We make toys and small consumer electronics, and our shops ask us for a camera drone that a beginner can carry in a bag. Please design a foldable camera quadcopter for our autumn range.

1. Volume is 100,000 a year. Factory cost is to stay under US$14, packaging excluded.
2. Ready to fly, it fits within 330 x 330 x 65 mm. Folded, it goes into our 185 x 140 x 65 mm case. Detachable items may travel beside it.
3. Mass: aim for 120 g, never above 150 g. At 150 g it must still climb on a half-charged battery.
4. It runs on one 3.7 V rechargeable battery, draws 17 W in hover and flies for 0.13 h at the mass aimed for. Users swap the battery by hand and must not be able to fit it wrongly. It charges from our USB micro-B leads.
5. The pilot sees live video on a phone and can turn the view from level to straight down. The aircraft holds its position indoors.
6. It warns of obstacles on four sides. We also sell this function as an upgrade, so users add it without tools.
7. Each rotor is guarded on its outer side. Pushing against a wall at full power must neither damage nor fold the aircraft. One corner may land first, with three times the total weight.
8. It is used on carpets, and in calm gardens up to 35 °C. Hair caught in a drive must be visible without dismantling.
9. It must pass EN 62115 for electric toys and IEC 62133-2 for the battery.

We have a toolroom, plastics moulding, stamping presses, painting and printing, electronics assembly, ultrasonic welding and hand assembly lines. Regular suppliers cover turned and cold-formed metal, die castings, springs, rubber, small motors, gears, bearings, cells, camera modules, sewn goods and packaging.

---

**Lifting 150 g for little money**

I start with the rotors, because mass, flight time and cost all meet there. At the 150 g limit each rotor carries 37.5 g. Large slow propellers need less power than small fast ones, so I take the largest that the layout allows. The rotors stand 130 mm apart fore and aft, and a 118 mm propeller leaves 12 mm between discs.

With an estimated thrust coefficient of 0.13, one rotor at 7,800 rpm gives 0.13 × 1.2 × 130² × 0.118⁴ = 0.51 N. Four lift 208 g. That is 1.4 times the limit.

Brushless motors would drive such propellers directly, but each needs a three-phase controller, and the US$14 decides against them. A brushed 8520 coreless motor needs one MOSFET, a freewheeling diode and a shunt with its amplifier. It gives 3.7 V / 5,236 rad/s = 0.71 mN m per ampere. Hover at 150 g takes about 3.7 mN m a rotor, so direct drive would draw over 5 A from a 2.3 A motor. It needs a gear.

At 6:1, with the losses in leads and cell, it would take about 3.7 V just to hover at 150 g, which leaves nothing on a half-charged cell. At 38:9, or 4.2:1, it takes about 3.1 V. On a full cell at 7,800 rpm each motor would draw (4.2 − 2.44) / (0.42 + 0.10 + 4 × 0.055) = 2.4 A, just over its 2.3 A rating. A shared limit of 9.2 A holds the four to 2.3 A each; one alone may still reach 2.5 A. The motor's supplier must confirm that for short climbs, or its own limit comes down to 2.3 A. At 2.3 A a motor makes 1.6 mN m, against 1.4 needed with a 90% mesh.

The wheel lies at the bottom of the pod and the motor stands on its head beside the rotor shaft. A nylon pinion runs on an acetal wheel of module 0.4. The 2 mm stainless shaft runs in two oil-filled bronze bushes, 14.8 mm apart between centres. Ball bearings would run more freely, but 800,000 a year do not suit the cost. Lift passes from the shaft's head through the wheel's hub to the lower bush. A vented hood lets the propeller's wash reach the motor can. I estimate 45 K of warming in hover, so about 80 °C on a 35 °C day. A finger would reach the can through an open vent 8 mm wide, so bars divide it into slots 2.2 mm high. An 8 mm fingertip sinks about 0.2 mm into them, and the can lies at least 1.2 mm deep. The slots take two side cores in the hood's mould, and the warming must be measured with the bars.

**Folding four arms past each other**

Each arm is 65 mm from hinge to rotor, and the hinges are only 69 mm apart along the body. Arms at one height would collide when folded, so the rear pair sits 10 mm higher. Shorter arms would avoid the crossing, but they would shrink the propellers. The price is an order: guards off, rear legs up, blades parked, rear arms in, then front arms.

Folded, the pods span 97 mm, and the parked one-piece blades take this to 122 mm. Hinged blades would save width, but they add pieces and the case does not need them.

Lift does not turn a vertical hinge. It bends the arm, and at the cable window two walls of about 2.2 x 4.4 mm carry it: 0.56 N × 32 mm / 14 mm³ = 1.3 MPa at full power. That is little for ABS, so handling and falls govern the arm.

Each arm turns on a hollow 6 mm post, trapped between two shells by the screw through the post. A rubber ring under the hub, squeezed from 1.5 to 1.2 mm, takes up its play in height.

A wall push sets the detent. On a full cell the rotors settle near 8,200 rpm, where (4.2 − 2.56) / 0.74 = 2.2 A a motor just meets the need, and lift 208 × (8,200 / 7,800)² = 230 g. At 120 g, the horizontal force is then √(230² − 120²) = 196 g, or 1.92 N. A flat wall meets the guards at their ends, no more than 70 mm to the side of the hinge. Even if one arm takes it all, that is 1.92 N × 0.070 m = 0.13 N m. A moulded leaf drops its nose into a notch in the arm's root, and I estimate that it holds 0.25 N m, nearly twice as much.

The PP guard plugs a tongue into the pod and clips round it. Its rail passes more than 4 mm outside the blade tips. The front feet are part of the gear covers. The rear legs are separate because they must fold for the front arms to pass.

**Camera, sensor and battery**

The camera lies in a two-piece cradle with a 6 mm gearmotor on the tilt axis. A servo beside it with a link would take width from the nose. Here the motor's shaft is held still by a lever in the bottom shell, and the cradle turns round it. The camera unit's 4 g, at most 7 mm off the axis, asks for no more than 0.3 mN m and the drive gives 5. There is no encoder, because the pilot sets the angle by the picture. A bought Wi-Fi module serves this camera and a downward optical-flow camera that holds position.

The obstacle sensor is a block that snaps into the roof over a four-pin socket. Four infrared emitters take turns and one receiver listens. The beams start 3.7 mm above the front blades and climb at 12°. A rib on the spigot stops the block the wrong way round before the pins meet.

The 700 mAh cell sits in a welded case with a board for its own protection and charger. It slides in from the tail, and bevelled lower edges run on two rails that block it upside down. The USB socket belongs in the pack's flank, so the pack must come out to charge.

**Wires, tools and assembly**

Two motor leads and two lamp leads run along each arm, under its cap and out behind the hinge, where they bend little in folding. All four arm sockets share one pin-out, as do the two five-way ones, and the tilt plug has two ways, so a wrong plug does no electrical harm. Two swapped arms would still upset the flight, so each rotor is checked after assembly. Firmware is to hold each motor to 2.5 A and the four together to 9.2 A, and to cut one that stays blocked.

At this volume nearly everything is injection moulded, with walls near 1 mm, 0.8° of draft and 0.5 mm inside corners in the shells. One arm, one hood and one guard serve all four corners, so those tools make 400,000 parts a year each. Shells, arms and cradle are ABS. Clear PC makes the gear covers and rear legs, which take landings, and the motor hoods; covers and hoods show trapped hair. Propellers and guards are PP, which bends in a knock. Rotor shafts are headed from wire and ground. Boards are FR4, reflowed.

Arms are built first, with bushes, motor, gearing, lamp and covers. The camera and front arms go into the bottom shell, then the mid frame closes over them. The boards follow, and their plugs go in from above. The rear arms and the top shell come next, then battery, sensor, propellers and guards. A propeller comes off with one screw and a gear cover with two.

**Against the brief**

- Volume: the processes suit 100,000 a year. Cost: not costed; that must be done with suppliers' quotes before release. Brushed geared motors, bushes, shared arms and self-tapping screws serve it.
- Open size: met, 289 x 286 x 55 mm within 330 x 330 x 65. Folded: met, 166 x 122 x 55 mm in the case's 185 x 140 x 65, with the guards carried outside the case.
- Mass: estimated at 120 g, to be weighed. It could reach 136 g, still under the limit.
- Climb at 150 g: to be tested. At half charge I expect 7,300 rpm and 183 g of lift, 1.2 times the weight.
- 17 W and 0.13 h: just missed on paper, to be tested. At 120 g the motors take 4 × 3.0 / (4.22 × 0.9 × 0.71) = 4.5 A and the electronics and lamps about 0.4 A. That makes 18 W, and 0.7 Ah × 85% / 4.9 A = 0.12 h. At 150 g it would fall to about 0.10 h. The pack needs a 750 mAh cell: 0.75 Ah × 85% / 4.9 A = 0.13 h, for about 1 g more. That leaves nothing to spare, so a flight has to be timed with it. At the density of the 700 mAh cell it would be 44 mm long instead of 41, but the bar that carries the latch stands 0.3 mm behind the cell. Either a denser cell has to be found with the supplier, or the latch has to be worked out anew. Would you accept the 18 W?
- Wrong fitting: met. Upside down, the lid's edges overlap the rails by over 1 mm; back to front, the latch's thumb piece meets the contact block before the blades reach the case. Battery swap: no tools needed, but the latch's force and life are to be tested. USB: the pack has an opening for the socket, but the socket and the charging and protection circuits aren't in the model yet; charging is to be tested.
- Tilt: met, 0 to 90° between its stops, from level to straight down. Live video on a phone: to be tested. Holding position: to be tested.
- Obstacles: four sides covered and no tools needed; range to be tested.
- Guards: met on the outer side only, by rails round 108° of each disc, over 4 mm outside the tips. Wall push: to be tested. With low friction the front detents may hold only 0.15 N m against the wall's 0.13 N m, and a guard that drags along the wall could then fold its arm, so the weakest detents must be tried that way too. At a friction of 0.3 the drag adds 1.92 N × 0.3 × 0.109 m = 0.06 N m, which makes 0.19, so the front detents need a stiffer leaf or a flank steeper than 62° before release.
- Landing on one corner: to be tested. A front cover sees about 20 MPa.
- Carpets: to be tested. The belly stands 6 mm off the floor; if pile blocks its cooling slots, the feet must grow.
- Heat: to be tested, also at 150 g, where the cans run hotter than 80 °C. The ABS round them softens from about 90 °C, so the arm may need a heat-resistant grade. Visible hair: met, at the gears through the covers and at the top of the shaft through the hood. A black hood would hide it there, so the hood is clear PC too, at a higher price.
- Both standards: to be tested. With all four motors at their own limit of 2.5 A, they alone would take the battery contacts' full 10 A, and the 0.4 A of electronics and lamps would come on top. The shared limit of 9.2 A makes 9.6 A in all, and a full-power climb needs only 4 × 2.2 = 8.8 A for the motors.

The model below doesn't have the 750 mAh cell, and I will not release it without that cell, the shared current limit, stronger front detents, and the pack's USB socket with its charging and protection circuits.

design.py (build123d, millimetres) builds the pieces and their assembly, and ends with product, the parts list, where each made piece names the folder of its shop programs. Its other words: bodies: what moves as one, the first standing still; joins: how the copies of a body hold; joints: a tree, each at 0 in the pose drawn; stops: copies that meet at the end of a range; couples: gears, screws, belts and cables; followers: pushed along until they touch; cables: drawn only; order: each copy with the way it comes from, and how far; show: about six seconds of the product at work; limbs: a latch, tab or flap that bends as part of its piece; yearly: how many are made in a year; spec: the ratings, loads, sizes and flows of such a product; drives: what moves each axis; tools: tool points with their payload; balances: it walks, flies, swims or balances. Part 1 of 3:

FILE: design.py
"""Folding camera quadcopter. The nose points to -y, the aircraft's left side to +x."""

import math
from functools import cache
from itertools import accumulate

from build123d import *


CUT, KEEP = Mode.SUBTRACT, Mode.INTERSECT
SIDES = (1, -1)
WALL = 1.0
THIN = 0.95
LEAN = 0.014  # draft of 0.8 degrees, in mm a mm
SHUT = 0.07  # lean of 4 degrees, where the halves of a mould shut on each other
COVE = 0.5  # radius of the inside corners between walls
PLAY = 0.2  # running clearance of mouldings
TIGHT = 0.05  # interference on a knurl
GLUE = 0.15  # play of a glued seat

# Self-tapping screws of 1.4 and 1.7
SMALL_PILOT, SMALL_CLEAR, SMALL_SINK, SMALL_BOSS = 1.1, 1.6, 3.1, 3.0
LARGE_PILOT, LARGE_CLEAR, LARGE_SINK, LARGE_BOSS = 1.35, 1.9, 3.7, 3.8

# Heights of the body
BELLY, SHELF, DECK, RIM, ROOF = 6.0, 11.3, 18.0, 28.0, 38.5
BELLY_ROUND, FLOOR = 7.0, BELLY + THIN

# Outlines run anticlockwise round circles (x, y, r); r < 0 is a hollow.
BODY_HALF = [(6, -55.3, 15), (12.5, -49.5, 13.5), (42.3, -29, -20), (1.8, -16, 20), (11, 48, 8), (0, 21.5, 35)]

# Top shell: y, half width of the rim and of the centre panel, height of the crown and of the panel's edge, swell of the fender
SHELL_ROWS = [
    (-70.7, 6.0, 4.5, 30.4, 30.2, 0.3), (-69.8, 11.0, 9.0, 31.0, 30.5, 0.3), (-68.2, 14.7, 11.3, 31.7, 30.9, 0.4),
    (-65, 18.8, 11.8, 32.7, 31.7, 0.7), (-60, 22.7, 11.8, 34.0, 32.9, 1), (-53, 26.0, 12.3, 35.4, 34.1, 1),
    (-45, 26.5, 13.2, 36.6, 35.1, 1), (-33, 26.5, 15.0, 37.8, 35.8, 1), (-22, 26.5, 17.3, 38.3, 35.8, 0.85),
    (-17.8, 26.1, 18.4, 38.5, 35.7, 0.55), (-14, 22.7, 19.0, 38.5, 35.6, 0.2), (-11, 21.9, 19.0, 38.5, 35.6, 0.1),
    (0, 21.3, 17.2, 38.5, 36.0, 0), (10, 21.0, 15.7, 38.3, 36.2, 0), (19, 20.7, 14.8, 38.0, 36.1, 0),
    (24, 17.0, 14.3, 37.8, 36.0, 0), (35, 16.7, 13.7, 37.1, 35.5, 0), (44, 16.5, 13.2, 36.3, 34.8, 0),
    (49, 19.1, 13.0, 35.6, 34.2, 0), (53, 17.6, 12.4, 34.6, 33.3, 0), (55.7, 13.0, 10.2, 33.2, 32.3, 0.1),
    (56.9, 6.0, 4.5, 31.6, 31.3, 0.1)]
SHELL_WALL = 1.05
LEDGE, LEDGE_Y = [(24.1, -49, 2), (22.6, -20.2, 3.5), (19.6, -12.4, 2), (16, -30, 2)], (-47, -12)  # of the mid frame, under each fender
LENS = [(14.8, -60.8, 1.4), (20.2, -55, 2.2), (18.9, -48, 5.3), (22.2, -42.2, 1.9), (20.6, -43.3, 3), (22.5, -51.5, 7.8)]
LENS_SEAT, LENS_PROUD = 30.2, 0.3
LENS_BEVEL = 0.4  # clears the cove of its pocket
LENS_FACET, FACET_PROUD = [(16, -57.6, 0.4), (22, -43.4, 0.5), (19.6, -43, 1.2), (16.2, -50, 0.8)], 0.6
LENS_GATE = (21.4, LENS[3][1] + LENS[3][2])  # on its rear edge; a window in the pocket's wall takes the stub
GATE_WINDOW = (LENS_GATE[0] - 1.4, LENS_GATE[0] + 1.4, LENS_GATE[1] - 0.2, LENS_GATE[1] + 2, LENS_SEAT - WALL, LENS_SEAT + 1.8)
NOSE_LAMP, LAMP_FLANGE = (19.3, -48), LENS_SEAT - 3
NOSE_SCREW, DRIVER_HOLE = (0, -48), 3.8
TAIL_SCREW = (16.5, 48.6)
BUTTON_D, ROOF_DIMPLE = 7.6, (0, 5.6)
BUTTON_GUIDE, BUTTON_TRAVEL, BUTTON_FLOAT = 35.0, 0.25, 0.35
BUTTON_FLANGE = BUTTON_GUIDE - BUTTON_FLOAT - WALL

# Arms: x runs outward, from the rotor axis; z from the arm's underside
ARM_LENGTH = 65.0
# The folds end where the rear motor hood nears the fender, and the front one the folded rear arm
FRONT_PIVOT, FRONT_OPEN, FRONT_FOLD = (16, -35, SHELF + PLAY), -29, 100
REAR_PAD = SHELF + 10
REAR_PIVOT, REAR_OPEN, REAR_FOLD = (12.5, 34, REAR_PAD + PLAY), 27, -96
CAP_SEAT, ARM_SPLIT, ARM_TOP, CAP_TOP, HUB_TOP = 2.2, 3.2, 4.4, 6.2, DECK - SHELF - PLAY
ROOT_R, ROOT_TAPER, SHOULDER_AT, SHOULDER_R = 10.2, 4.7, 30.5, 5.0
BEAM_HALF, POD_R, POD_FLANGE = 4.6, 10.5, 11.5
POST_D, HUB_D, RING_SEAT, RING_DEPTH = 6.0, 8.2, 9.7, 1.0  # O-ring 6 x 1.5, squeezed by a fifth: it takes up the play, with 0.04 N m of friction
# Detent: a leaf in the recess's wall drops its nose into the arm's root, and holds it open with 0.25 N m and folded with 0.1
RECESS_R, STOP_TAPER = ROOT_R + 0.25, 5.1
LEAF_LENGTH, LEAF_TIP, LEAF_ROOT, LEAF_GAP, LEAF_CLEAR = 11.5, 1.4, 2.5, 1.1, THIN + 0.3
LEAF_FOOT = {FRONT_PIVOT: 2.5, REAR_PIVOT: 4.0}  # a foot rocks with its leaf; the front ones keep clear of the pack's corners
DETENT_CATCH, DETENT_FLANK, DETENT_LEAD, DETENT_LIFT = 0.9, 62, 0.2, 5.5
FOLDED_NOTCH = [(1.0, 9.35, 0.3), (2.1, 9.35, 0.3), (3.9, 10.85, 0.3), (-1.8, 10.85, 0.3)]
RING_CORD, BEAM_WALL, TRAY_WALL, SPINE_PITCH = 1.5, 1.8, 1.7, 2.4
ARM_WALL, CAP_SCREW_X, LEAD_EXIT, CHANNEL_END = 1.1, -39.0, 7.0, -33.0
CAP_NOSE, CAP_DIMPLE = {"front": -27.3, "rear": -25.7}, {"front": -49, "rear": -57.5}
EAR = (-14.8, 4.9)
ARM_LAMP_X, ARM_LAMP = -23.5, (5.0, 3.0, 1.4)

MODULE, PINION_TEETH, GEAR_TEETH, SHIFT, BACKLASH = 0.4, 9, 38, 0.35, 0.05
MOTOR_X = -(MODULE * (PINION_TEETH + GEAR_TEETH) / 2 + BACKLASH)
MOTOR_D, MOTOR_LENGTH, MOTOR_SHAFT, MOTOR_FACE = 8.5, 20.0, 1.0, 2.2  # 8520 coreless motor
MOTOR_RIBS, RIB_CRUSH = 6, 0.09
PINION_Z, PINION_WIDTH, PINION_BORE = -1.8, 2.7, 0.97
GEAR_Z, GEAR_WIDTH, GEAR_HUB, GEAR_SEAT = -1.5, 1.8, 3.1, 2.5
SHAFT_D, SHAFT_PLAY, SHAFT_LENGTH, SHAFT_HEAD = 2.0, 0.05, 26.2, (3.2, 0.6)
SHAFT_Z, TIP_D, TIP_LENGTH, SHAFT_POINT = GEAR_Z + GEAR_HUB - GEAR_SEAT, 1.8, 4.6, 0.3
BUSH_D, BUSH_LENGTH, BUSH_FLANGE, BUSH_CHAMFER = 3.5, 2.5, (4.5, 0.5), 0.3  # oil-filled sintered flanged bush
TUBE_BOTTOM, TUBE_TOP, TUBE_D = 2.2, 19.0, 5.8
PLINTH, HOOD_TOP = 6.6, 26.0
HOOD_SLOT, SLOT_HEIGHT = (MOTOR_X - 3, MOTOR_X + 5, -7, 7), 2.2
HOOD_SLOTS = [PLINTH + 1.2 + k * (SLOT_HEIGHT + WALL) for k in range(4)]  # the bars between them keep fingers off the motor
MOTOR_CAP = (MOTOR_D - 0.4, 1.0)
TOWER = [(0, 0, 4.2), (MOTOR_X, 0, 5.6), (-14.5, 0, 2.6), (MOTOR_X, 0, 5.6)]
ADAPTER_Z, ADAPTER_D, DRIVE_D, DRIVE_FLATS, DRIVE_HEIGHT = 19.8, 4.4, 3.6, 2.9, 4.4
COVER_DEPTH, COVER_WALL = 3.3, 1.15

# Legs: the rear ones fold under their beams, so that the front arms can pass
FOOT_X, LEG_WIDTH, LEG_TIP, LEG_THICK = -16.5, 6.0, 4.8, 2.6
LEG_X, LEG_Z, LEG_PIN, LEG_PIN_END, LEG_NECK, LEG_RAKE = -21.5, -1.05, 2.0, 4.1, 5.2, 15
LEG_BACK, LEG_PLAY, CHEEK_DEPTH = 1.8, 0.15, 3.5  # LEG_BACK: from the pins to the face that bears on the stop
FORK_SLIT, FORK_LENGTH, FORK_CLOSE = 1.3, 12.5, 2.6
PIP_AT, PIP_BASE, PIP_TOP, PIP_CATCH = 2.0, 1.6, 0.9, 0.4  # a pip on each prong clicks into the cheek, and holds 2.5 N at the foot

# Propeller: z from the underside of its hub
PROP_Z, PROP_R, PROP_HUB_R, PROP_HUB = 26.7, 59.0, 3.9, 6.6
PROP_EDGE = 4.8
BLADE = [(0, 0, 2.6), (11.9, -10.7, 0.6), (PROP_R - 2, -3.0, 2), (PROP_R - 2, PROP_EDGE - 2, 2), (9, PROP_EDGE - 5, 5)]
# Sections: radius, chord in plan, pitch in degrees, thickness
BLADE_ROWS = [(1, 18.6, 18, 1.5), (16, 16.6, 17.5, 1.2), (31, 14.6, 15.5, 1.0), (46, 12.6, 13, 0.9), (61, 10.6, 11, 0.8)]
BLADE_TOP, BLADE_LAND, BLADE_CAMBER = 5.4, 0.6, 0.06
PROP_ANGLES = (139, 132, 126, 92)

# Guard: x, y of the rail, its half width and half height
RAIL = [(68, 0, 1.2, 1.5), (66.7, 8, 1.2, 1.5), (62, 20, 1.2, 1.5), (58, 28.8, 1.2, 1.5), (53.3, 37.3, 1.25, 1.5), (48.3, 49, 1.1, 1.4), (46.4, 57, 0.9, 1.1), (46, 63.5, 0.6, 0.7)]
RAIL_Z, STRUT_ANGLE, STRUT_REACH = 30.6, 35, 65.0  # the rail lies level with the blades' tips
# A tongue in the pod's socket takes knocks on the rail, and two barbed jaws hold it in until about 10 N
TONGUE_TIP, TONGUE_HALF, TONGUE_Z, TONGUE_PLAY = 4.3, 2.4, 1.0, 0.08
CLIP_WALL, CLIP_WRAP, SADDLE_WALL, SADDLE_WRAP = 1.8, 105, 2.4, 48
BARB_X, BARB_CATCH, BARB_LAND, BARB_LEAD, BARB_FACE = -1.3, 0.8, 0.5, 0.9, 40
JAW_ROOT, JAW_SPREAD, GUARD_OFF = (7.6, 8.5), 5.8, 65

# Obstacle sensor: z from its seat in the roof
SENSOR_Y, SENSOR_SEAT = -21.9, 37.2
SENSOR_HALF, SENSOR_FOOT, SENSOR_BROW = (12.1, 14.2), (0, -1.5, 13.9), 13.7
SENSOR_FLOOR, SENSOR_SPLIT, SENSOR_LEDGE, SENSOR_TOP = 2.3, 10.4, 13.4, 15.6
BEAM_RISE = 12  # the beams, 10 degrees to each side, start 3.7 over the front blades and climb away from them
SENSOR_WALL, SENSOR_BOARD_HALF, SENSOR_SCREW = 1.1, (8.0, 10.0), (5.3, 7.2)
NECK_D, NECK_DEPTH, DOME_D, LED_D = 11.0, 3.7, 4.8, 3.0
WELL_FLOOR, WELL_BOTTOM = SENSOR_SEAT - NECK_DEPTH - PLAY, SENSOR_SEAT - 5.9
SNAP_HALF, SNAP_Y, SNAP_BARB, SNAP_RAMP, SNAP_WINDOW = 2.1, 5.1, 0.5, 0.7, 6.2  # two fingers hook under the well on 35 degree ramps, and let go at about 4 N
KEY_HALF, KEY_REACH = 0.8, 6.9  # the wrong way round, this rib lands on the roof before the pins meet
HEADER, HEADER_Y, HEADER_PITCH, LED_PITCH = (5.5, 2.2), -1.0, 1.27, 2.5  # pin header of four ways
RECEIVER_Y, RECEIVER_STAND, DOME_PROUD, LEAD_HOLE = 1.4, 2.8, 2.2, 0.65

# Camera
TILT_Y, CRADLE_HALF, CRADLE_R, CRADLE_REACH, PEG_D, PEG_END = -57.5, 10.5, 5.2, 10.2, 4.4, 12.0
PEG_BORE = PEG_D - 2 * THIN
BAY_HALF, BAY_BACK, BAY_TOP = CRADLE_HALF + 0.3, TILT_Y + CRADLE_R + 0.5, DECK + CRADLE_R + 0.5
GEARMOTOR_D, GEARMOTOR_LENGTH, TILT_SHAFT, TILT_FLATS, KEY_END = 6.0, 16.5, 1.5, 1.0, 15.4
LEVER_FROM, LEVER_TO, LEVER_HUB, LEVER_HALF, LEVER_LENGTH = PEG_END + 0.3, KEY_END - 0.2, 4.0, 1.0, 6.0
LEVER_TIGHT, POCKET_TIGHT = 0.06, 0.09
CAMERA_SIZE, CAMERA_BACK, CAMERA_LENS = 8.0, 3.3, 5.6
CRADLE_SCREW = (7.0, -6.6)
FLOW_Y, FLOW_SIZE, FLEX_Y = -24.5, 6.0, -29.5  # the flex rises just ahead of the flight board

# Boards
BOARD_T, BOARD_Z = 0.8, 21.8
BOARD_HALF = [(16, -28, 1), (16, -4.5, 1), (7.6, 12.5, 1)]
BOARD_SCREW = (14, -6)
BOARD_RESTS = [(8.2, -28), (-8.2, -28), (0, 12)]
# Sockets: x, y, angle and number of ways; those with the same number have the same pin-out, so that no plug fits where it does harm
SOCKETS = {"front left": (12.3, -25.5, 180, 4), "front right": (-12.3, -25.5, 180, 4), "rear left": (4.2, 9.8, 0, 4), "rear right": (-4.2, 9.8, 0, 4),
           "video": (3.8, -25.5, 180, 5), "roof": (-13.4, -14.0, -90, 5), "tilt": (-4.1, -25.5, 180, 2)}
SWITCH_HEIGHT = 1.5
VIDEO_Y, VIDEO_Z, VIDEO_SIZE, VIDEO_SCREW = -37.3, 26.5, (26, 15), 5.0

# Battery pack
PACK_BOTTOM, PACK_TOP = FLOOR + PLAY, DECK - 0.3
PACK_HALF_WIDTH, PACK_NOSE = 13.8, -15.0
PACK_HALF = [(9.6, PACK_NOSE + 2, 2), (PACK_HALF_WIDTH - 2, -8.5, 2), (PACK_HALF_WIDTH - 2, 53.2, 2), (0, 22, 34.3)]
PACK_FLOOR_HALF = [(8.8, PACK_NOSE + 3.3, 1), (PACK_HALF_WIDTH - 3.3, -8.2, 1), (PACK_HALF_WIDTH - 3.3, 52, 1), (0, 22, 32)]
TUNNEL_HALF, TUNNEL_FLOOR_END = PACK_HALF_WIDTH + 0.3, 47.0
CELL, CELL_Y = (25, 41, 8), 23.8
VENT, VENT_Y, VENT_PITCH, VENTS = (14, 1.6), 19.0, 5.0, 5
PACK_BOARD_Z, USB_Y = 10.4, -2.8
PACK_BEVEL, KEY_RAIL_FROM, GRIP_RIBS = 2.0, 39.5, (48.3, 50.5, 52.7)  # upside down, the lid's square edges butt on two rails at the tunnel's mouth
CELL_LEAD, CELL_HOLE, PACK_HOLE, SOCKET_TAIL = (4.0, 0.4), 1.2, 2.2, 3.3
BEAD_D, BEAD_AT, BEAD_LEAD = 1.6, (-9.6, 12.6), (0.75, 1.3)  # the thermistor, on the cell's far end
BEAD_Y = CELL_Y + (CELL[1] + BEAD_D) / 2
PACK_BOARD_HALF = [(9.3, -12.8, 1), (11.6, -8, 1), (11.6, 1.6, 1)]
LATCH_ROOT, LATCH_BARB, LATCH_END, LATCH_HALF, LATCH_PRESS = 45.0, 54.2, 62.0, 6.0, 7
LATCH_THICK, LATCH_RISE, LATCH_PLAY = 1.35, 0.7, 0.3
CONTACT_PITCH, CONTACT_BLOCK, CONTACT_HOLE = 5.0, (10.0, 3.0, 4.0), 1.5
CONTACT_Y, CONTACT_Z = PACK_NOSE - 0.1 - CONTACT_BLOCK[1] / 2, PACK_BOARD_Z + BOARD_T


def belt(circles, z=0.0, inset=0.0):
    """The face inside a belt laid round circles, at height z."""
    rings = [(Vector(x, y, z), r - inset) for x, y, r in circles]
    pairs = list(zip(rings, rings[1:] + rings[:1]))
    normals = [math.atan2((b - a).Y, (b - a).X) - math.acos((r - s) / (b - a).length) for (a, r), (b, s) in pairs]
    spot = lambda centre, r, angle: centre + Vector(math.cos(angle), math.sin(angle)) * r
    edges = []
    for ((a, r), (b, s)), before, after in zip(pairs, normals[-1:] + normals, normals):
        turn = (after - before) % math.tau - (math.tau if r < 0 else 0)
        edges.append(Edge.make_three_point_arc(spot(a, r, before), spot(a, r, before + turn / 2), spot(a, r, after)))
        edges.append(Edge.make_line(spot(a, r, after), spot(b, s, after)))
    return Face(Wire(edges))


def both_sides(half):
    """An outline from its half at +x."""
    return half + [(-x, y, r) for x, y, r in reversed(half) if x]


def both_flanks(half):
    """An outline from its half at +y."""
    return half + [(x, -y, r) for x, y, r in reversed(half) if y]


def handed(circles, side):
    return [(side * x, y, r) for x, y, r in circles[::side]]


def oblong(x0, x1, y0, y1, r):
    return [(x1 - r, y0 + r, r), (x1 - r, y1 - r, r), (x0 + r, y1 - r, r), (x0 + r, y0 + r, r)]


def walls(circles, *levels, mode=Mode.ADD, smooth=False):
    """Lofts an outline through levels (z, inset)."""
    loft([belt(circles, z, inset) for z, inset in levels], ruled=not smooth, mode=mode)


def drafted(circles, z0, z1, inset=0.0, mode=Mode.ADD):
    """An outline that narrows by the draft from z0 to z1."""
    walls(circles, (z0, inset), (z1, inset + LEAN * abs(z1 - z0)), mode=mode)


def rib(x0, x1, y0, y1, z0, z1, mode=Mode.ADD, lean=LEAN):
    """A block that narrows by the draft from z0 to z1."""
    ends = [(z0, 0), (z1, 2 * lean * abs(z1 - z0))]
    loft([Face.make_rect(abs(x1 - x0) - less, abs(y1 - y0) - less, Plane(((x0 + x1) / 2, (y0 + y1) / 2, z))) for z, less in ends], ruled=True, mode=mode)


def block(x0, x1, y0, y1, z0, z1, mode=Mode.ADD):
    with Locations(((x0 + x1) / 2, (y0 + y1) / 2, (z0 + z1) / 2)):
        Box(abs(x1 - x0), abs(y1 - y0), abs(z1 - z0), mode=mode)


def turned(at, *steps, mode=Mode.ADD, plane=Plane.XY):
    """Revolves steps (diameter, z) about the upright through at."""
    points = [(0, steps[0][1]), *((d / 2, z) for d, z in steps if d), (0, steps[-1][1])]
    place = plane.location * Pos(at[0], at[1])
    revolve(place * Face(Wire.make_polygon([(r, 0, z) for r, z in points])), Axis.Z.located(place), mode=mode)


def boss(at, d, z0, z1, mode=Mode.ADD):
    """A round boss or hole, d across at z1 and wider by the draft at z0."""
    turned(at, (d + 2 * LEAN * abs(z1 - z0), z0), (d, z1), mode=mode)


def pin(at, d, z0, z1, mode=Mode.ADD, plane=Plane.XY):
    turned(at, (d, z0), (d, z1), mode=mode, plane=plane)


def cove(z):
    """Rounds the edges of a room at its floor or ceiling."""
    fillet(edges().filter_by_position(Axis.Z, z - 0.01, z + 0.01).filter_by(lambda edge: edge.bounding_box().size.Z < 0.01), COVE)


def cove_roots(low, high):
    """Rounds the corners that the last feature has made between two heights."""
    fillet(edges(Select.NEW).filter_by_position(Axis.Z, low - 0.01, high + 0.01), COVE)


def oval(centre, a, b, normal, x_dir):
    """An ellipse with the half axis a along x_dir."""
    plane = Plane(centre, x_dir, normal)
    return Face(Wire([Edge.make_ellipse(a, b, plane)]))


def mirrored(at):
    return [(side * at[0], *at[1:]) for side in SIDES]


BODY = both_sides(BODY_HALF)
PACK = both_sides(PACK_HALF)
ROOF_SCREWS = [*mirrored(REAR_PIVOT), NOSE_SCREW]
HINGE = (-ARM_LENGTH, 0)
EARS = [(EAR[0], side * EAR[1]) for side in SIDES]


# ---------------------------------------------------------------- top shell

def evenly(rows, count):
    """Rows at even steps along the rim, on curves that never overshoot the given ones."""
    steps = [math.hypot(b[0] - a[0], b[1] - a[1]) for a, b in zip(rows, rows[1:])]
    rates = [[(v - u) / h for u, v in zip(a, b)] for a, b, h in zip(rows, rows[1:], steps)]
    slopes = [rates[0], *([2 * p * q / (p + q) if p * q > 0 else 0 for p, q in zip(a, b)] for a, b in zip(rates, rates[1:])), rates[-1]]
    starts, out = [0, *accumulate(steps)], []
    for i in range(count):
        s = starts[-1] * i / (count - 1)
        k = max(j for j in range(len(steps)) if starts[j] <= s)
        t, h = (s - starts[k]) / steps[k], steps[k]
        out.append([(1 + 2 * t) * (1 - t) ** 2 * a + t * (1 - t) ** 2 * h * p + t * t * (3 - 2 * t) * b + t * t * (t - 1) * h * q
                    for a, b, p, q in zip(rows[k], rows[k + 1], slopes[k], slopes[k + 1])])
    return out


def shell_section(y, rim, panel, crown, edge, swell, foot):
    """A crowned centre panel between two fenders, which flatten to plain flanks as their swell goes."""
    wide, high = rim - panel, edge - foot
    flank = [(rim, foot), (rim - (0.22 - 0.16 * swell) * wide, foot + (0.45 + 0.65 * swell) * high),
             (panel + 0.36 * wide, edge + (0.56 * swell - 0.16) * high), (panel, edge)]
    curves = [flank, [(panel, edge), (0, 2 * crown - edge), (-panel, edge)], [(-x, z) for x, z in reversed(flank)]]
    return Wire([*(Edge.make_bezier(*[(x, y, z) for x, z in curve]) for curve in curves), Edge.make_line((-rim, y, foot), (rim, y, foot))])


@cache
def skin(depth=0.0):
    """The top shell's form, so far under its outer face."""
    rows, sections = evenly(SHELL_ROWS, 44), []
    for before, (y, rim, panel, crown, edge, swell), after in zip(rows[:1] + rows, rows, rows[1:] + rows[-1:]):
        ahead, across, up = (after[k] - before[k] for k in (0, 1, 3))
        run = math.hypot(ahead, across)
        inward, drop = depth * ahead / run, depth * min(math.hypot(1, up / ahead), 1.15)
        sections.append(shell_section(y + depth * across / run, rim - inward, panel - inward * (0.75 - 0.6 * swell),
                                      crown - drop, edge - drop * (1 - 0.15 * (1 - swell)), swell, RIM - 0.4 - depth / 4))
    return Solid.make_loft(sections)


@cache
def make_top_shell():
    sensor, pocket, key = (0, SENSOR_Y), (0, SENSOR_Y + SENSOR_FOOT[1]), KEY_HALF + PLAY
    with BuildPart() as shell:
        add(skin())
        split(bisect_by=Plane.XY.offset(RIM))
        with BuildPart(mode=CUT):  # the inside, less all that stands in it
            add(skin(SHELL_WALL))
            boss(pocket, 2 * (SENSOR_FOOT[2] + WALL), ROOF, SENSOR_SEAT - WALL, CUT)
            boss(sensor, NECK_D + 2 * (PLAY + WALL), ROOF, WELL_BOTTOM, CUT)
            rib(0, KEY_REACH + PLAY + WALL, SENSOR_Y - key - WALL, SENSOR_Y + key + WALL, ROOF, WELL_FLOOR - WALL, CUT)
            boss((0, 0), BUTTON_D + 2 * (PLAY + WALL), ROOF, BUTTON_GUIDE, CUT)
            for at in ROOF_SCREWS:
                boss(at, LARGE_BOSS, ROOF, RIM - 0.6, CUT)
            for side in SIDES:
                drafted(handed(LENS, side), ROOF, LENS_SEAT - WALL, -1.25, CUT)
                rib(side * NOSE_LAMP[0], side * 28, LENS[1][1] - 3.2, LENS[3][1] + 1.5, ROOF, LENS_SEAT - WALL, CUT)
                x, y = side * REAR_PIVOT[0], REAR_PIVOT[1]
                rib(x - side * HUB_D / 2, x + side * 6, y - 0.65, y + 0.65, ROOF, RIM - 1, CUT)  # these two bear on the arm's hub
                rib(x - 0.65, x + 0.65, y - HUB_D / 2, y + HUB_D / 2, ROOF, RIM - 1, CUT)
        for at in ROOF_SCREWS:
            boss(at, LARGE_BOSS, RIM, RIM - 0.6)
            pin(at, LARGE_PILOT, RIM - 0.6, RIM + 6.7, CUT)
        boss(pocket, 2 * (SENSOR_FOOT[2] + PLAY), ROOF + 1, SENSOR_SEAT, CUT)
        turned(sensor, (NECK_D + 0.9, SENSOR_SEAT), (NECK_D + PLAY + 0.1, SENSOR_SEAT - 0.3), (NECK_D + PLAY, WELL_FLOOR), mode=CUT)
        rib(0, KEY_REACH + PLAY, SENSOR_Y - key, SENSOR_Y + key, SENSOR_SEAT, WELL_FLOOR, CUT)
        with Locations((0, SENSOR_Y + HEADER_Y, WELL_FLOOR)):
            Box(HEADER[0] + GLUE, HEADER[1] + GLUE, 6, mode=CUT)
        for side in SIDES:
            block(-SNAP_HALF - PLAY, SNAP_HALF + PLAY, SENSOR_Y + side * (SNAP_Y - 1.7), SENSOR_Y + side * (SNAP_Y + 0.1), RIM, WELL_FLOOR, CUT)
        boss((0, 0), BUTTON_D + 2 * PLAY, ROOF + 1, BUTTON_GUIDE, CUT)
        turned(ROOF_DIMPLE, (1.5, ROOF - 0.3), (2.2, ROOF + 0.1), mode=CUT)
        for side in SIDES:
            with BuildPart(mode=CUT):
                drafted(handed(LENS, side), ROOF, LENS_SEAT, -0.22)
                cove(LENS_SEAT)
            rib(side * GATE_WINDOW[0], side * GATE_WINDOW[1], *GATE_WINDOW[2:], CUT, SHUT)
        for at in mirrored(NOSE_LAMP):
            boss(at, LED_D + 2 * WALL, LENS_SEAT - WALL, LAMP_FLANGE)
            pin(at, LED_D + GLUE, LAMP_FLANGE, LENS_SEAT, CUT)
    return shell.part


@cache
def make_left_lens():
    with BuildPart() as lens:
        walls(LENS, (LENS_SEAT, LENS_BEVEL), (LENS_SEAT + LENS_BEVEL, 0), (ROOF, LEAN * (ROOF - LENS_SEAT)))
        add(skin(-LENS_PROUD), mode=KEEP)
        with BuildPart():  # the raised facet, whose edge runs along the lens
            drafted(LENS_FACET, LENS_SEAT + 1, ROOF)
            add(skin(-FACET_PROUD), mode=KEEP)
        with BuildPart(mode=CUT):
            drafted(LENS, LENS_SEAT, ROOF, WALL)
            add(skin(WALL - LENS_PROUD), mode=KEEP)
    return lens.part


def make_right_lens():
    with BuildPart() as lens:
        mirror(make_left_lens(), Plane.YZ)
    return lens.part


def make_button():
    foot = BOARD_Z + BOARD_T + SWITCH_HEIGHT
    with BuildPart() as button:
        turned((0, 0), (BUTTON_D + 1.8, BUTTON_FLANGE), (BUTTON_D + 1.8, BUTTON_FLANGE + WALL), (BUTTON_D, BUTTON_FLANGE + WALL),
               (BUTTON_D - 0.1, ROOF - 0.2), (BUTTON_D - 0.8, ROOF + 0.1))
        boss((0, 0), BUTTON_D - 2.1, BUTTON_FLANGE, ROOF - 1, CUT)
        boss((0, 0), 2.4, ROOF - 1, foot)  # stem
        turned((0, 0), (5.2, ROOF + 0.1), (4.0, ROOF - 0.1), mode=CUT)
    return button.part


# ---------------------------------------------------------------- lower body

def flank_circle(along, r):
    """A circle in the arm's root that touches its flank, so far from the hinge."""
    taper = math.radians(ROOT_TAPER)
    return along, (ROOT_R - r - along * math.sin(taper)) / math.cos(taper), r


def arm_recess(pivot, opened, fold, side):
    """The room that an arm's root sweeps; its two straight walls are the stops."""
    sense = math.copysign(1, fold)
    place = lambda angle, s, v, r: (*tuple((Pos(pivot) * Rot(Z=angle) * Pos(s, v)).position)[:2], r)
    s, v, r = flank_circle(SHOULDER_AT, SHOULDER_R)
    reach, offset, _ = flank_circle(17, 2)
    circles = [(*pivot[:2], RECESS_R), place(opened, reach, -sense * offset, 2), place(opened + fold, 60, -sense * 8, 2),
               place(opened + fold, 50, sense * 0.8, 2), place(opened + fold, s, sense * v, r + 0.02)]
    return handed(circles if sense > 0 else circles[::-1], side)


def recess(circles, pivot, z0, z1, wall=0.0, mode=Mode.ADD):
    """A recess with draft, true to size at the arm's widest line; with wall, the back of its wall."""
    level = pivot[2] + ARM_SPLIT
    walls(circles, *((z, LEAN * (z - level) - wall if wall else LEAN * (level - z)) for z in (z0, z1)), mode=mode)


def swung(circles, pivot, angle, sense=1, side=1):
    """An outline that is drawn about a hinge, turned by angle; with sense -1 it is mirrored first."""
    placed = [(*tuple((Pos(*pivot[:2]) * Rot(Z=angle) * Pos(x, sense * y)).position)[:2], r) for x, y, r in circles[::sense]]
    return handed(placed, side)


def tooth(half, deeper=0.0, shift=0.0):
    """The outline of a detent's nose or notch, on the +y side of a hinge."""
    low, high = ROOT_R - DETENT_CATCH + 0.3, RECESS_R + 0.6
    wide = lambda y: half + (y - low) / math.tan(math.radians(DETENT_FLANK))
    return [(shift + way * wide(y), y, 0.3) for way, y in ((-1, low - deeper), (1, low - deeper), (1, high), (-1, high))]


def leaf_outlines(pivot, opened, fold, side):
    """A detent's window, leaf and nose, and the middle of the leaf's root. The leaf lies in the wall on which the folded arm stops."""
    sense = round(math.copysign(1, fold))
    nose = RECESS_R * math.sin(math.radians(abs(fold) - 90 - STOP_TAPER)) + DETENT_LEAD
    tip, root, face = nose - 1.8, nose + LEAF_LENGTH, RECESS_R + 0.15
    back, heel = face + LEAF_ROOT + LEAF_GAP, root + LEAF_FOOT[pivot]
    window = [(tip - 0.6, face - 2, 0.5), (nose + 1.4, face - 2, 0.5), (root - 0.5, face - 0.9, 0.5), (root - 0.5, back - 0.5, 0.5), (tip - 0.6, back - 0.5, 0.5)]
    leaf = [(tip + 0.4, face + 0.4, 0.4), (heel, face + 0.4, 0.4), (heel, face + LEAF_ROOT - 0.4, 0.4),
            (root - 1, face + LEAF_ROOT - 0.35, 0.4), (tip + 0.4, face + LEAF_TIP - 0.4, 0.4)]
    along_wall = lambda circles: swung(circles, pivot, opened + fold - sense * STOP_TAPER, sense, side)
    return (along_wall(window), along_wall(leaf), swung(tooth(0.2, shift=DETENT_LEAD), pivot, opened + sense * 90, sense, side),
            along_wall([(root, face + LEAF_ROOT / 2, 0)])[0][:2])


def detents(pivot, opened, fold, bottom, top):
    """Frees a leaf from floor and wall at each side; its nose bears on the flank of the notch that keeps the arm on its stop."""
    level, end, low = pivot[2] + ARM_SPLIT, pivot[2] + ARM_TOP - 0.3, bottom + LEAF_CLEAR
    outlines = [leaf_outlines(pivot, opened, fold, side) for side in SIDES]
    for window, *_ in outlines:
        walls(window, (low, 0), (top + 1, -LEAN * (top + 1 - low)), mode=CUT)
    for window, leaf, nose, _ in outlines:
        drafted(leaf, bottom + THIN / 2, top - 0.3)
        drafted(nose, low, end, LEAN * (low - level))
        extrude(belt(window, bottom), LEAF_CLEAR, dir=(0, 0, 1), mode=CUT)


def belly(wall=0.0, mode=Mode.ADD):
    """The rounded pan under the shelf."""
    turns = [math.radians(t) for t in (0, 20, 40, 60, 80)]
    deep = (SHELF - BELLY - wall) / math.sin(turns[-1])
    levels = [(SHELF - deep * math.sin(t), wall + (BELLY_ROUND - wall) * (1 - math.cos(t)) + 0.15 * (math.sin(t) + bool(wall) * math.cos(t))) for t in turns]
    walls(BODY, *levels, mode=mode, smooth=True)


def hinge_post(at, pad, top, base):
    """Hollows a hinge post from below, for its screw, and gives it a seat for the boss above."""
    turned(at, (HUB_D - 1.3, base), (HUB_D - 1.5, pad - WALL), (LARGE_SINK + 0.15, pad - WALL), (LARGE_SINK, top - 1.8), (LARGE_CLEAR, top - 1.8),
           (LARGE_CLEAR, top - 0.6), (LARGE_BOSS + 0.1, top - 0.6), (LARGE_BOSS + 0.2, top), mode=CUT)


def post(at, pad, top):
    turned(at, (POST_D, pad), (POST_D - 0.14, top - 0.3), (POST_D - 0.5, top))


BAY = oblong(-BAY_HALF, BAY_HALF, -80, BAY_BACK, 1.0)
PAD_D = HUB_D + 0.9


def tunnel_mouth(z):
    """Where the battery tunnel's floor and rails end: their edge leans back with the mould's shut-off."""
    return TUNNEL_FLOOR_END + SHUT * (min(z, SHELF) - BELLY)


@cache
def make_bottom_shell():
    floor, rise = FLOOR, LEAN * (DECK - SHELF)
    recesses = [arm_recess(FRONT_PIVOT, FRONT_OPEN, FRONT_FOLD, side) for side in SIDES]
    wide, deep, high = CONTACT_BLOCK
    with BuildPart() as shell:
        belly()
        drafted(BODY, SHELF, DECK)
        with BuildPart(mode=CUT):  # the inside, less all that stands in it
            belly(THIN)
            walls(BODY, (SHELF, THIN + 0.15), (DECK, THIN + 0.15 - 0.7 * rise))
            drafted(BAY, BELLY, DECK, -1.2, CUT)
            cove_roots(floor, DECK - 1)
            for side, circles in zip(SIDES, recesses):
                recess(circles, FRONT_PIVOT, BELLY, DECK, WALL, CUT)
                cove_roots(floor, DECK - 1)
                for y in (6, 24, 40):  # battery guides
                    rib(side * (TUNNEL_HALF - 0.1), side * 24, y - 0.55, y + 0.55, BELLY, DECK - 4, CUT)
                rib(side * (TUNNEL_HALF - 0.2), side * 22, TAIL_SCREW[1] - 2.6, 60, BELLY, DECK + 1, CUT)
        for side, circles in zip(SIDES, recesses):
            at = (side * FRONT_PIVOT[0], FRONT_PIVOT[1])
            with BuildPart(mode=CUT):
                belly(THIN)
                block(-40, 40, -60, 30, SHELF, DECK)
                recess(circles, FRONT_PIVOT, BELLY, DECK, mode=KEEP)
                cove_roots(floor, SHELF - 0.1)
                boss(at, PAD_D, BELLY, SHELF, CUT)
                rib(at[0], side * 30, at[1] - 0.6, at[1] + 0.6, BELLY, SHELF, CUT)  # ties the pad to the wall
            post(at, SHELF, DECK)
            hinge_post(at, SHELF, DECK, BELLY)
        detents(FRONT_PIVOT, FRONT_OPEN, FRONT_FOLD, BELLY, DECK)
        # Camera bay, the cradle's bearings and lower stop, and the pocket of the tilt lever
        walls(BAY, (BELLY, -rise), (SHELF, 0), (DECK, -rise), mode=CUT)
        rib(-1, 1, TILT_Y + CRADLE_R, BAY_BACK + 0.5, SHELF, BELLY + 2)
        pin((TILT_Y, DECK), PEG_D + PLAY, -PEG_END - 0.4, PEG_END + 0.4, CUT, Plane.YZ)
        top, seat = DECK - LEVER_HUB / 2 - 0.6, DECK - LEVER_LENGTH - PLAY
        pocket = oblong(LEVER_FROM, LEVER_TO, TILT_Y - LEVER_HALF, TILT_Y + LEVER_HALF, 0.1)
        rib(BAY_HALF + 0.5, LEVER_TO + 1.2, TILT_Y - LEVER_HALF - 1.2, TILT_Y + LEVER_HALF + 1.2, floor - 0.3, top)
        walls(pocket, (top, -0.2), (top - 0.3, POCKET_TIGHT / 2), (seat, POCKET_TIGHT / 2), mode=CUT)
        rib(LEVER_FROM + 0.1, LEVER_TO - 0.1, TILT_Y - LEVER_HALF + 0.1, TILT_Y + LEVER_HALF - 0.1, seat, floor + 0.3, CUT)
        # Battery tunnel, and the rails that take the pack one way up only
        for side in SIDES:
            x, z = PACK_HALF_WIDTH - PACK_BEVEL + PLAY, PACK_BOTTOM - PLAY
            rail = [(x - 0.3, z - 0.3), (TUNNEL_HALF + 0.5, z - 0.3), (TUNNEL_HALF + 0.4, z + TUNNEL_HALF - x), (TUNNEL_HALF, z + TUNNEL_HALF - x)]
            extrude(Face(Wire.make_polygon([(side * x, KEY_RAIL_FROM, z) for x, z in rail])), tunnel_mouth(SHELF) - KEY_RAIL_FROM, dir=(0, 1, 0))
        loft([Face.make_rect(2 * (TUNNEL_HALF + LEAN * abs(z - SHELF)), 20, Plane((0, tunnel_mouth(z) + 10, z))) for z in (BELLY, SHELF, DECK)], ruled=True, mode=CUT)
        for at in mirrored(TAIL_SCREW):
            turned(at, (SMALL_SINK + 0.1, BELLY), (SMALL_SINK - 0.1, DECK - 2), (SMALL_CLEAR, DECK - 2), (SMALL_CLEAR, DECK), mode=CUT)
        # Backs the battery contacts, and stops the pack
        rib(-wide / 2 - 1.4, wide / 2 + 1.4, PACK_NOSE - deep - 1.4, PACK_NOSE + 0.1, floor, CONTACT_Z + high)
        rib(-wide / 2 - 0.25, wide / 2 + 0.25, PACK_NOSE - deep - 0.3, PACK_NOSE + 1, CONTACT_Z + high, floor, CUT)
        # Pocket and window of the downward camera
        half = (FLOW_SIZE + GLUE) / 2
        rib(-half - WALL, half + WALL, FLOW_Y - half - WALL, FLOW_Y + half + WALL, floor, floor + 2.8)
        block(-half, half, FLOW_Y - half, FLOW_Y + half, floor, floor + 3, CUT)
        turned((0, FLOW_Y), (5.4, BELLY), (4.4, floor), mode=CUT)
        for at in ROOF_SCREWS:  # the driver's way to the top shell's screws
            pin(at, DRIVER_HOLE, BELLY, SHELF, CUT)
        with Locations((0, VENT_Y, BELLY)), GridLocations(0, VENT_PITCH, 1, VENTS):  # cooling slots under the cell
            Box(*VENT, 2 * THIN, mode=CUT)
    return shell.part


def behind_hinge(pivot, angle, reach=LEAD_EXIT):
    return pivot[0] - reach * math.cos(math.radians(angle)), pivot[1] - reach * math.sin(math.radians(angle))


@cache
def make_mid_frame():
    floor = DECK + THIN
    recesses = [arm_recess(REAR_PIVOT, REAR_OPEN, REAR_FOLD, side) for side in SIDES]
    lead_way = [(*behind_hinge(FRONT_PIVOT, FRONT_OPEN + FRONT_FOLD * k / 2), r) for k, r in enumerate((2.0, 2.6, 2.0))] + [(*FRONT_PIVOT[:2], -4.6)]
    with BuildPart() as frame:
        walls(BODY, (DECK, -0.05), (RIM, 0.07))
        with BuildPart():  # under the ledges the wall leans outward
            walls(BODY, (DECK, -0.06), (RIM - WALL, -0.18))
            rib(-30, 30, *LEDGE_Y, RIM - WALL, DECK, KEEP, -SHUT)
        for side in SIDES:  # the ledges close the top shell's fenders, over the folded rear pods
            with BuildPart():
                drafted(handed(LEDGE, side), RIM - WALL, RIM)
                block(-30, 30, *LEDGE_Y, DECK, RIM, KEEP)
        with BuildPart(mode=CUT):  # the inside, less all that stands in it
            walls(BODY, (floor, 1.1), (RIM, 1.0))
            for circles in recesses:
                recess(circles, REAR_PIVOT, DECK, RIM, WALL, CUT)
            cove(floor)
            drafted(BAY, DECK, BAY_TOP + THIN, -WALL, CUT)
            for side in SIDES:
                rib(side * (TAIL_SCREW[0] - 1.6), side * 22, TAIL_SCREW[1] - 4, TAIL_SCREW[1] + 2, DECK, DECK + 5.5, CUT)
        for circles in recesses:
            with BuildPart(mode=CUT):
                recess(circles, REAR_PIVOT, floor, RIM)
                cove(floor)
        detents(REAR_PIVOT, REAR_OPEN, REAR_FOLD, DECK, RIM)
        with BuildPart(mode=CUT):
            drafted(BAY, DECK, BAY_TOP)
            cove(BAY_TOP)
        rib(-1, 1, TILT_Y - 8.3, TILT_Y - 6.3, BAY_TOP, DECK + CRADLE_R)  # the cradle's upper stop
        pin((TILT_Y, DECK), PEG_D + PLAY, -PEG_END - 0.4, PEG_END + 0.4, CUT, Plane.YZ)
        for side in SIDES:
            rear, front = (side * REAR_PIVOT[0], REAR_PIVOT[1]), (side * FRONT_PIVOT[0], FRONT_PIVOT[1])
            boss(rear, PAD_D, floor, REAR_PAD)
            post(rear, REAR_PAD, RIM)
            hinge_post(rear, REAR_PAD, RIM, DECK)
            boss(front, LARGE_BOSS, floor, DECK + 5.2)
            pin(front, LARGE_BOSS, DECK - 0.6, DECK)
            pin(front, LARGE_PILOT, DECK - 0.6, DECK + 5.2, CUT)
            pin((side * TAIL_SCREW[0], TAIL_SCREW[1]), SMALL_PILOT, DECK, DECK + 4.5, CUT)
            walls(handed(lead_way, side), (DECK, 0), (floor, 0), mode=CUT)
            block(side * (PEG_END + 0.1), side * (KEY_END + 1.2), TILT_Y - 3, TILT_Y + 3, DECK, floor, CUT)
        boss(NOSE_SCREW, POST_D - 0.14, floor, RIM)
        turned(NOSE_SCREW, (LARGE_SINK + 0.25, DECK), (LARGE_SINK, RIM - 1.8), (LARGE_CLEAR, RIM - 1.8),
               (LARGE_CLEAR, RIM - 0.6), (LARGE_BOSS + 0.1, RIM - 0.6), (LARGE_BOSS + 0.2, RIM), mode=CUT)
        rib(-1.2, 1.2, BAY_BACK + 0.4, NOSE_SCREW[1] - 2.3, floor, BAY_TOP + 0.5)
        # Bosses and rests of the boards
        for at in mirrored(BOARD_SCREW):
            boss(at, SMALL_BOSS, floor, BOARD_Z)
            pin(at, SMALL_PILOT, DECK, BOARD_Z, CUT)
        for at in BOARD_RESTS:
            boss(at, 1.5, floor, BOARD_Z)
        for side in SIDES:
            boss((0, VIDEO_Y + side * VIDEO_SCREW), SMALL_BOSS, floor, VIDEO_Z)
            pin((0, VIDEO_Y + side * VIDEO_SCREW), SMALL_PILOT, VIDEO_Z - 4, VIDEO_Z, CUT)
        # Windows: battery contacts and camera flex, cooling air, the pack's latch
        for window in (oblong(-6, 6, FLEX_Y - 0.8, PACK_NOSE + 4.5, 1), oblong(-9, 9, -8, 6, 2), oblong(1 - LATCH_HALF, LATCH_HALF - 1, LATCH_BARB - 3.6, LATCH_BARB + LATCH_PLAY, 0.3)):
            walls(window, (DECK, 0), (floor, 0), mode=CUT)
    return frame.part


# ---------------------------------------------------------------- arm

SHOULDER = (SHOULDER_AT - ARM_LENGTH, *flank_circle(SHOULDER_AT, SHOULDER_R)[1:])
POD_HALF = [(0, 0, POD_R), (*EAR, 1.9), (-20.5, BEAM_HALF + 4, -4)]
ARM = both_flanks([*POD_HALF, (-26.5, BEAM_HALF + 3, -3), SHOULDER, (*HINGE, ROOT_R)])
TRAY_WINDOW, LEAD_SLOT = (CHANNEL_END + 1, CHANNEL_END + 3.6, -2.9, 2.9), (-15.8, MOTOR_X - 2, -1.0, 1.0)  # both pass a plug


def cap_outline(nose):
    return both_flanks([(nose - 4.8, 0.9, 4.8), SHOULDER, (*HINGE, ROOT_R)])


def barb(side, z, room=0.0):
    """A barb of the guard, or with room its notch: it holds on its steeper face, and goes on by the gentler one."""
    tip, root, back = POD_R - BARB_CATCH, POD_R + 0.3, BARB_X - BARB_LAND - 2 * room
    corners = [(BARB_X + (root - tip) / math.tan(math.radians(BARB_FACE)), root), (BARB_X - room, tip - room), (back, tip - room), (back - BARB_LEAD, tip + 0.5), (back - BARB_LEAD, root)]
    return Face(Wire.make_polygon([(x, side * y, z) for x, y in corners]))

@cache
def make_arm():
    motor, ceiling, socket = (MOTOR_X, 0), ARM_TOP - WALL, TONGUE_HALF + TONGUE_PLAY
    with BuildPart() as arm:
        walls(ARM, (0, 0.06), (ARM_SPLIT, 0), (ARM_TOP, 0.03))
        turned((0, 0), (2 * POD_FLANGE, ARM_SPLIT), (2 * POD_FLANGE - 0.05, ARM_TOP - 0.4), (2 * POD_FLANGE - 0.8, ARM_TOP))
        drafted(TOWER, ARM_TOP, PLINTH, -0.03)
        for at in EARS:
            boss(at, 3.5, ARM_TOP, PLINTH)
        with BuildPart(mode=CUT):  # gear room and wire channel
            drafted(both_flanks([(0, 0, POD_R - ARM_WALL - 0.06), (MOTOR_X - 1.4, 4.4, 1.6)]), 0, ceiling)
            drafted(oblong(CHANNEL_END + 3, -10, BEAM_WALL - BEAM_HALF, BEAM_HALF - BEAM_WALL, 1), 0, ceiling)
            cove(ceiling)
            for at in EARS:
                boss(at, 3.3, ceiling, 0, CUT)
            boss(motor, MOTOR_D + 2 * ARM_WALL, ceiling, MOTOR_FACE - ARM_WALL, CUT)
            boss((0, 0), TUBE_D, ceiling, TUBE_BOTTOM, CUT)
            rib(TONGUE_TIP - 1.3, POD_R, -socket - 1.3, socket + 1.3, ceiling, TONGUE_Z - 0.1, CUT)  # walls of the guard's socket
            rib(0, TONGUE_TIP - 1, -socket, socket, ceiling, TUBE_BOTTOM + 0.1, CUT)
            for side in SIDES:  # and behind its barbs
                rib(BARB_X - 2.4, BARB_X + 1.8, side * (POD_R - BARB_CATCH - 1.15), side * POD_R, ceiling, 0, CUT)
        with BuildPart(mode=CUT):  # tray under the cap
            walls(both_flanks([SHOULDER, (*HINGE, ROOT_R - 0.3)]), (ARM_WALL, TRAY_WALL + 0.05), (ARM_TOP, TRAY_WALL))
            block(CHANNEL_END + 2, 0, -10, 10, 0, ARM_TOP, CUT)
            turned(HINGE, (RING_SEAT + 2, 0), (RING_SEAT + 1.9, RING_DEPTH + ARM_WALL), mode=CUT)
            for y, end in ((-SPINE_PITCH, CAP_SCREW_X + 3.5), (0, CAP_SCREW_X - 6), (SPINE_PITCH, CAP_SCREW_X + 3.5)):  # spines from the hub
                rib(HINGE[0], end, y - 0.65, y + 0.65, 0, ARM_TOP, CUT)
            cove(ARM_WALL)
            boss((CAP_SCREW_X, 0), SMALL_SINK + 2 * ARM_WALL, 0, CAP_SEAT, CUT)
        block(*TRAY_WINDOW, 0, ceiling, CUT)
        turned((CAP_SCREW_X, 0), (SMALL_SINK, 0), (SMALL_SINK, CAP_SEAT - WALL), (SMALL_CLEAR, CAP_SEAT - WALL), (SMALL_CLEAR, CAP_SEAT), mode=CUT)
        # Hinge
        boss(HINGE, HUB_D - 0.1, ARM_WALL, HUB_TOP)
        turned(HINGE, (RING_SEAT, 0), (RING_SEAT, RING_DEPTH), (POST_D + 0.7, RING_DEPTH), (POST_D + 0.25, RING_DEPTH + 0.3), (POST_D + 0.12, HUB_TOP), mode=CUT)
        for notch in (swung(tooth(0.2 + DETENT_LEAD, 0.1), HINGE, 90), *(swung(FOLDED_NOTCH, HINGE, 0, sense) for sense in SIDES)):  # for the detent
            walls(notch, (0, -LEAN * ARM_SPLIT), (ARM_SPLIT, 0), (ARM_TOP, -0.02), mode=CUT)
        # Shaft tube, with a bush seat at each end
        boss((0, 0), TUBE_D - 0.3, PLINTH, TUBE_TOP)
        seat, lead = BUSH_D - TIGHT, BUSH_D + 0.3
        turned((0, 0), (lead, TUBE_BOTTOM), (seat, TUBE_BOTTOM + 0.3), (seat, TUBE_BOTTOM + BUSH_LENGTH + 0.2), (2.8, TUBE_BOTTOM + BUSH_LENGTH + 0.2),
               (3.05, TUBE_TOP - BUSH_LENGTH - 0.2), (seat, TUBE_TOP - BUSH_LENGTH - 0.2), (seat, TUBE_TOP - 0.3), (lead, TUBE_TOP), mode=CUT)
        # Motor socket and the way of its leads
        turned(motor, (5.2, 0), (5.2, MOTOR_FACE), (MOTOR_D + 0.1, MOTOR_FACE), (MOTOR_D + 0.2, PLINTH - 0.3), (MOTOR_D + 0.5, PLINTH), mode=CUT)
        for at in PolarLocations((MOTOR_D - RIB_CRUSH + WALL) / 2, MOTOR_RIBS, 180 / MOTOR_RIBS).locations:  # crush ribs
            turned((MOTOR_X + at.position.X, at.position.Y), (WALL, MOTOR_FACE), (WALL, MOTOR_FACE + 2.9), (WALL / 2, PLINTH - 0.5))
        rib(*LEAD_SLOT, PLINTH, 0, CUT)
        for at in EARS:
            pin(at, SMALL_PILOT, 0, PLINTH, CUT)
        # Socket for the guard's tongue, with a flared mouth, and notches for its barbs
        mouth = [(TONGUE_TIP - PLAY, socket), (POD_R - 0.8, socket), (POD_R + 0.2, socket + 0.5)]
        extrude(Face(Wire.make_polygon([(x, side * y) for side in SIDES for x, y in mouth[::side]])), ARM_SPLIT, dir=(0, 0, 1), mode=CUT)
        extrude([barb(side, ARM_SPLIT, 0.1) for side in SIDES], ARM_SPLIT + 1, dir=(0, 0, -1), mode=CUT)
    return arm.part


@cache
def arm_cap(end):
    outline = cap_outline(CAP_NOSE[end])
    with BuildPart() as cap:
        walls(outline, (ARM_TOP, 0.05), (ARM_TOP + 0.7, 0.12), (CAP_TOP - 0.35, 0.75), (CAP_TOP - 0.2, 1.7), (CAP_TOP, 1.95))
        walls(outline, (ARM_TOP, 1.2), (CAP_TOP - 1.05, 1.8), mode=CUT)
        boss((CAP_SCREW_X, 0), SMALL_BOSS, CAP_TOP - 1, CAP_SEAT)
        pin((CAP_SCREW_X, 0), SMALL_PILOT, CAP_SEAT, CAP_TOP - 0.5, CUT)
        pin(HINGE, HUB_D + PLAY, ARM_TOP, CAP_TOP, CUT)
        walls(oblong(HINGE[0] - LEAD_EXIT - 1.3, HINGE[0], -1.8, 1.8, 0.8), (ARM_TOP, 0), (CAP_TOP, 0), mode=CUT)  # way of the leads
        turned((CAP_DIMPLE[end], 0), (1.0, CAP_TOP - 0.3), (1.3, CAP_TOP), mode=CUT)
    return cap.part


def make_front_arm_cap():
    return arm_cap("front")


def make_rear_arm_cap():
    return arm_cap("rear")


@cache
def make_motor_hood():
    back, (cap_d, cap_high) = MOTOR_FACE + MOTOR_LENGTH, MOTOR_CAP
    taper = lambda z: 0.012 * (z - PLINTH)
    with BuildPart() as hood:
        walls(TOWER, (PLINTH, 0), (HOOD_TOP, taper(HOOD_TOP)))
        fillet(hood.edges().group_by(Axis.Z)[-1], 1.0)
        for side, at in zip(SIDES, EARS):
            walls([(*at, 1.75), (MOTOR_X - 2.5, side * 1.5, 3)], (PLINTH, 0), (PLINTH + WALL, 0.02))
            pin(at, SMALL_CLEAR, PLINTH, PLINTH + WALL, CUT)
        with BuildPart(mode=CUT):  # the inside, less four ribs that centre the motor's end cap and hold it down
            walls(TOWER, (PLINTH, WALL), (HOOD_TOP - WALL, WALL + taper(HOOD_TOP - WALL)))
            for angle in range(45, 360, 90):
                drafted(swung(oblong(2.8, 6.5, -0.55, 0.55, 0.2), (MOTOR_X, 0), angle), HOOD_TOP, back - cap_high + 0.1, mode=CUT)
            turned((MOTOR_X, 0), (cap_d + 0.5, back - cap_high), (cap_d + 0.05, back - cap_high / 2), (cap_d + 0.04, back + 0.05))
        for z in HOOD_SLOTS:  # made by side cores, they bare a third of the can to the propeller's wash: 1.3 W in hover warm it by 45 K
            block(*HOOD_SLOT, z, z + SLOT_HEIGHT, CUT)
        pin((0, 0), ADAPTER_D + 0.6, HOOD_TOP - WALL, HOOD_TOP, CUT)
    return hood.part


CUP = [(0, 0, POD_R - 0.4), (MOTOR_X, 0, 4.2)]
LEG_AT = Pos(LEG_X, 0, LEG_Z) * Rot(Y=-LEG_RAKE)
LEG_SEAT, CHEEK, CHEEK_END = LEG_PIN + PLAY, LEG_NECK / 2 + LEG_PLAY, LEG_X - PIP_AT - 1.2


def leg_bearing():
    """Two cheeks with blind seats for the leg's pins and notches for its pips, and its stop, which ribs tie to the cup."""
    half, front, floor = LEG_PIN_END + LEG_PLAY, LEG_X + 4.2, CHEEK + PIP_CATCH + 0.02
    drafted(oblong(CHEEK_END, front, -half - 1.25, half + 1.25, 1.5), 0, -CHEEK_DEPTH)
    for side in SIDES:
        rib(front - 1, MOTOR_X - 2.5, side * 1.9, side * 3.2, -COVER_WALL, -COVER_DEPTH)
    rib(CHEEK_END - 1, LEG_X + LEG_BACK + 0.1, -CHEEK - 0.02, CHEEK + 0.02, -CHEEK_DEPTH, 0, CUT)
    with Locations(LEG_AT * Pos(LEG_BACK - 1, 0, -3)):
        Box(2, 2 * CHEEK - 0.1, 5, mode=CUT)
    pin((LEG_X, LEG_Z), LEG_SEAT, -half, half, CUT, Plane.XZ)
    block(LEG_X - LEG_SEAT / 2, LEG_X + LEG_SEAT / 2, -half, half, LEG_Z, 0, CUT)
    slope = (PIP_BASE - PIP_TOP) / 2 / (LEG_PLAY + PIP_CATCH)
    flank = [(PIP_TOP / 2 + slope * (floor - y), side * y) for side in SIDES for y in (CHEEK - 0.1, floor)[::side]]
    down = LEG_X + PIP_AT * math.sin(math.radians(LEG_RAKE))
    for side in SIDES:
        groove = [(way * u, y) for way in SIDES for u, y in flank[::way] if y * side > 0]
        extrude(Face(Wire.make_polygon([(down + u, y, LEG_Z) for u, y in groove])), CHEEK_DEPTH, dir=(0, 0, -1), mode=CUT)
        step = [(y, LEG_Z - u if u > 0 else 0) for u, y in groove]
        extrude(Face(Wire.make_polygon([(LEG_X, y, z) for y, z in step])), LEG_X - CHEEK_END, dir=(-1, 0, 0), mode=CUT)


@cache
def gear_cover(end):
    with BuildPart() as cover:
        walls(both_flanks([(0, 0, POD_FLANGE), (*EAR, 1.9), (-19, BEAM_HALF + 2.2, -2), (-21.2, BEAM_HALF - 1, 1)]), (-COVER_WALL, 0.02), (0, 0))
        walls(CUP, (-COVER_WALL, 0), (0.8 - COVER_DEPTH, 0.25), (-COVER_DEPTH, 0.9))
        if end == "front":
            with BuildPart():
                ends = ((-COVER_WALL, LEG_WIDTH, LEG_THICK), (-FRONT_PIVOT[2], LEG_TIP, LEG_THICK - 0.6))
                loft([belt(oblong(FOOT_X - thick / 2, FOOT_X + thick / 2, -wide / 2, wide / 2, 0.8), z) for z, wide, thick in ends], ruled=True)
        else:
            leg_bearing()
        walls(CUP, (0, COVER_WALL), (COVER_WALL - COVER_DEPTH, 1.45), mode=CUT)
        for at in EARS:
            pin(at, SMALL_CLEAR, -COVER_WALL, 0, CUT)
    return cover.part


def make_front_gear_cover():
    return gear_cover("front")


def make_rear_gear_cover():
    return gear_cover("rear")


@cache
def make_rear_leg():
    """A springy fork that hangs down from its pins, which lie along y."""
    rake, neck, front = math.radians(LEG_RAKE), LEG_NECK / 2, -LEG_PIN / 2
    length = (REAR_PIVOT[2] + LEG_Z + front * math.sin(rake)) / math.cos(rake) + 0.15
    outline = both_sides([(0, LEG_TIP / 2 - length, LEG_TIP / 2), (LEG_WIDTH / 2 - 1, -8, 1), (neck + 1, -4.5, -1), (neck - 0.3, LEG_BACK, 0.3)])
    with BuildPart() as leg:
        loft([Plane.YZ * belt(outline, x, inset) for x, inset in ((front, 0.1), (0, 0), (LEG_BACK, 0.1))], ruled=True)
        split(bisect_by=Plane((LEG_BACK, 0, -4), z_dir=(1, 0, -0.04)), keep=Keep.BOTTOM)  # thinner toward the foot, which folds in over the deck
        with BuildPart(mode=CUT):  # rounds the knuckle
            block(-3, 3, -3, 3, 0, 3)
            pin((0, 0), 2 * LEG_BACK, -3, 3, CUT, Plane.XZ)
            block(-3, 0, -3, 3, 0, LEG_BACK, CUT)
        for side in SIDES:
            turned((0, 0), (LEG_PIN, side * (neck - 0.5)), (LEG_PIN, side * (LEG_PIN_END - 0.3)), (LEG_PIN - 0.5, side * LEG_PIN_END), plane=Plane.XZ)
            turned((0, -PIP_AT), (PIP_BASE, side * (neck - 0.2)), (PIP_BASE, side * neck), (PIP_TOP, side * (CHEEK + PIP_CATCH)), plane=Plane.XZ)
        slit = [(0, FORK_SLIT / 2 - FORK_LENGTH, FORK_SLIT / 2), (0, LEG_BACK + 1, FORK_SLIT / 2)]
        loft([Plane.YZ * belt(slit, x, inset) for x, inset in ((front, -0.02), (0, 0), (LEG_BACK, -0.04))], ruled=True, mode=CUT)
    return leg.part
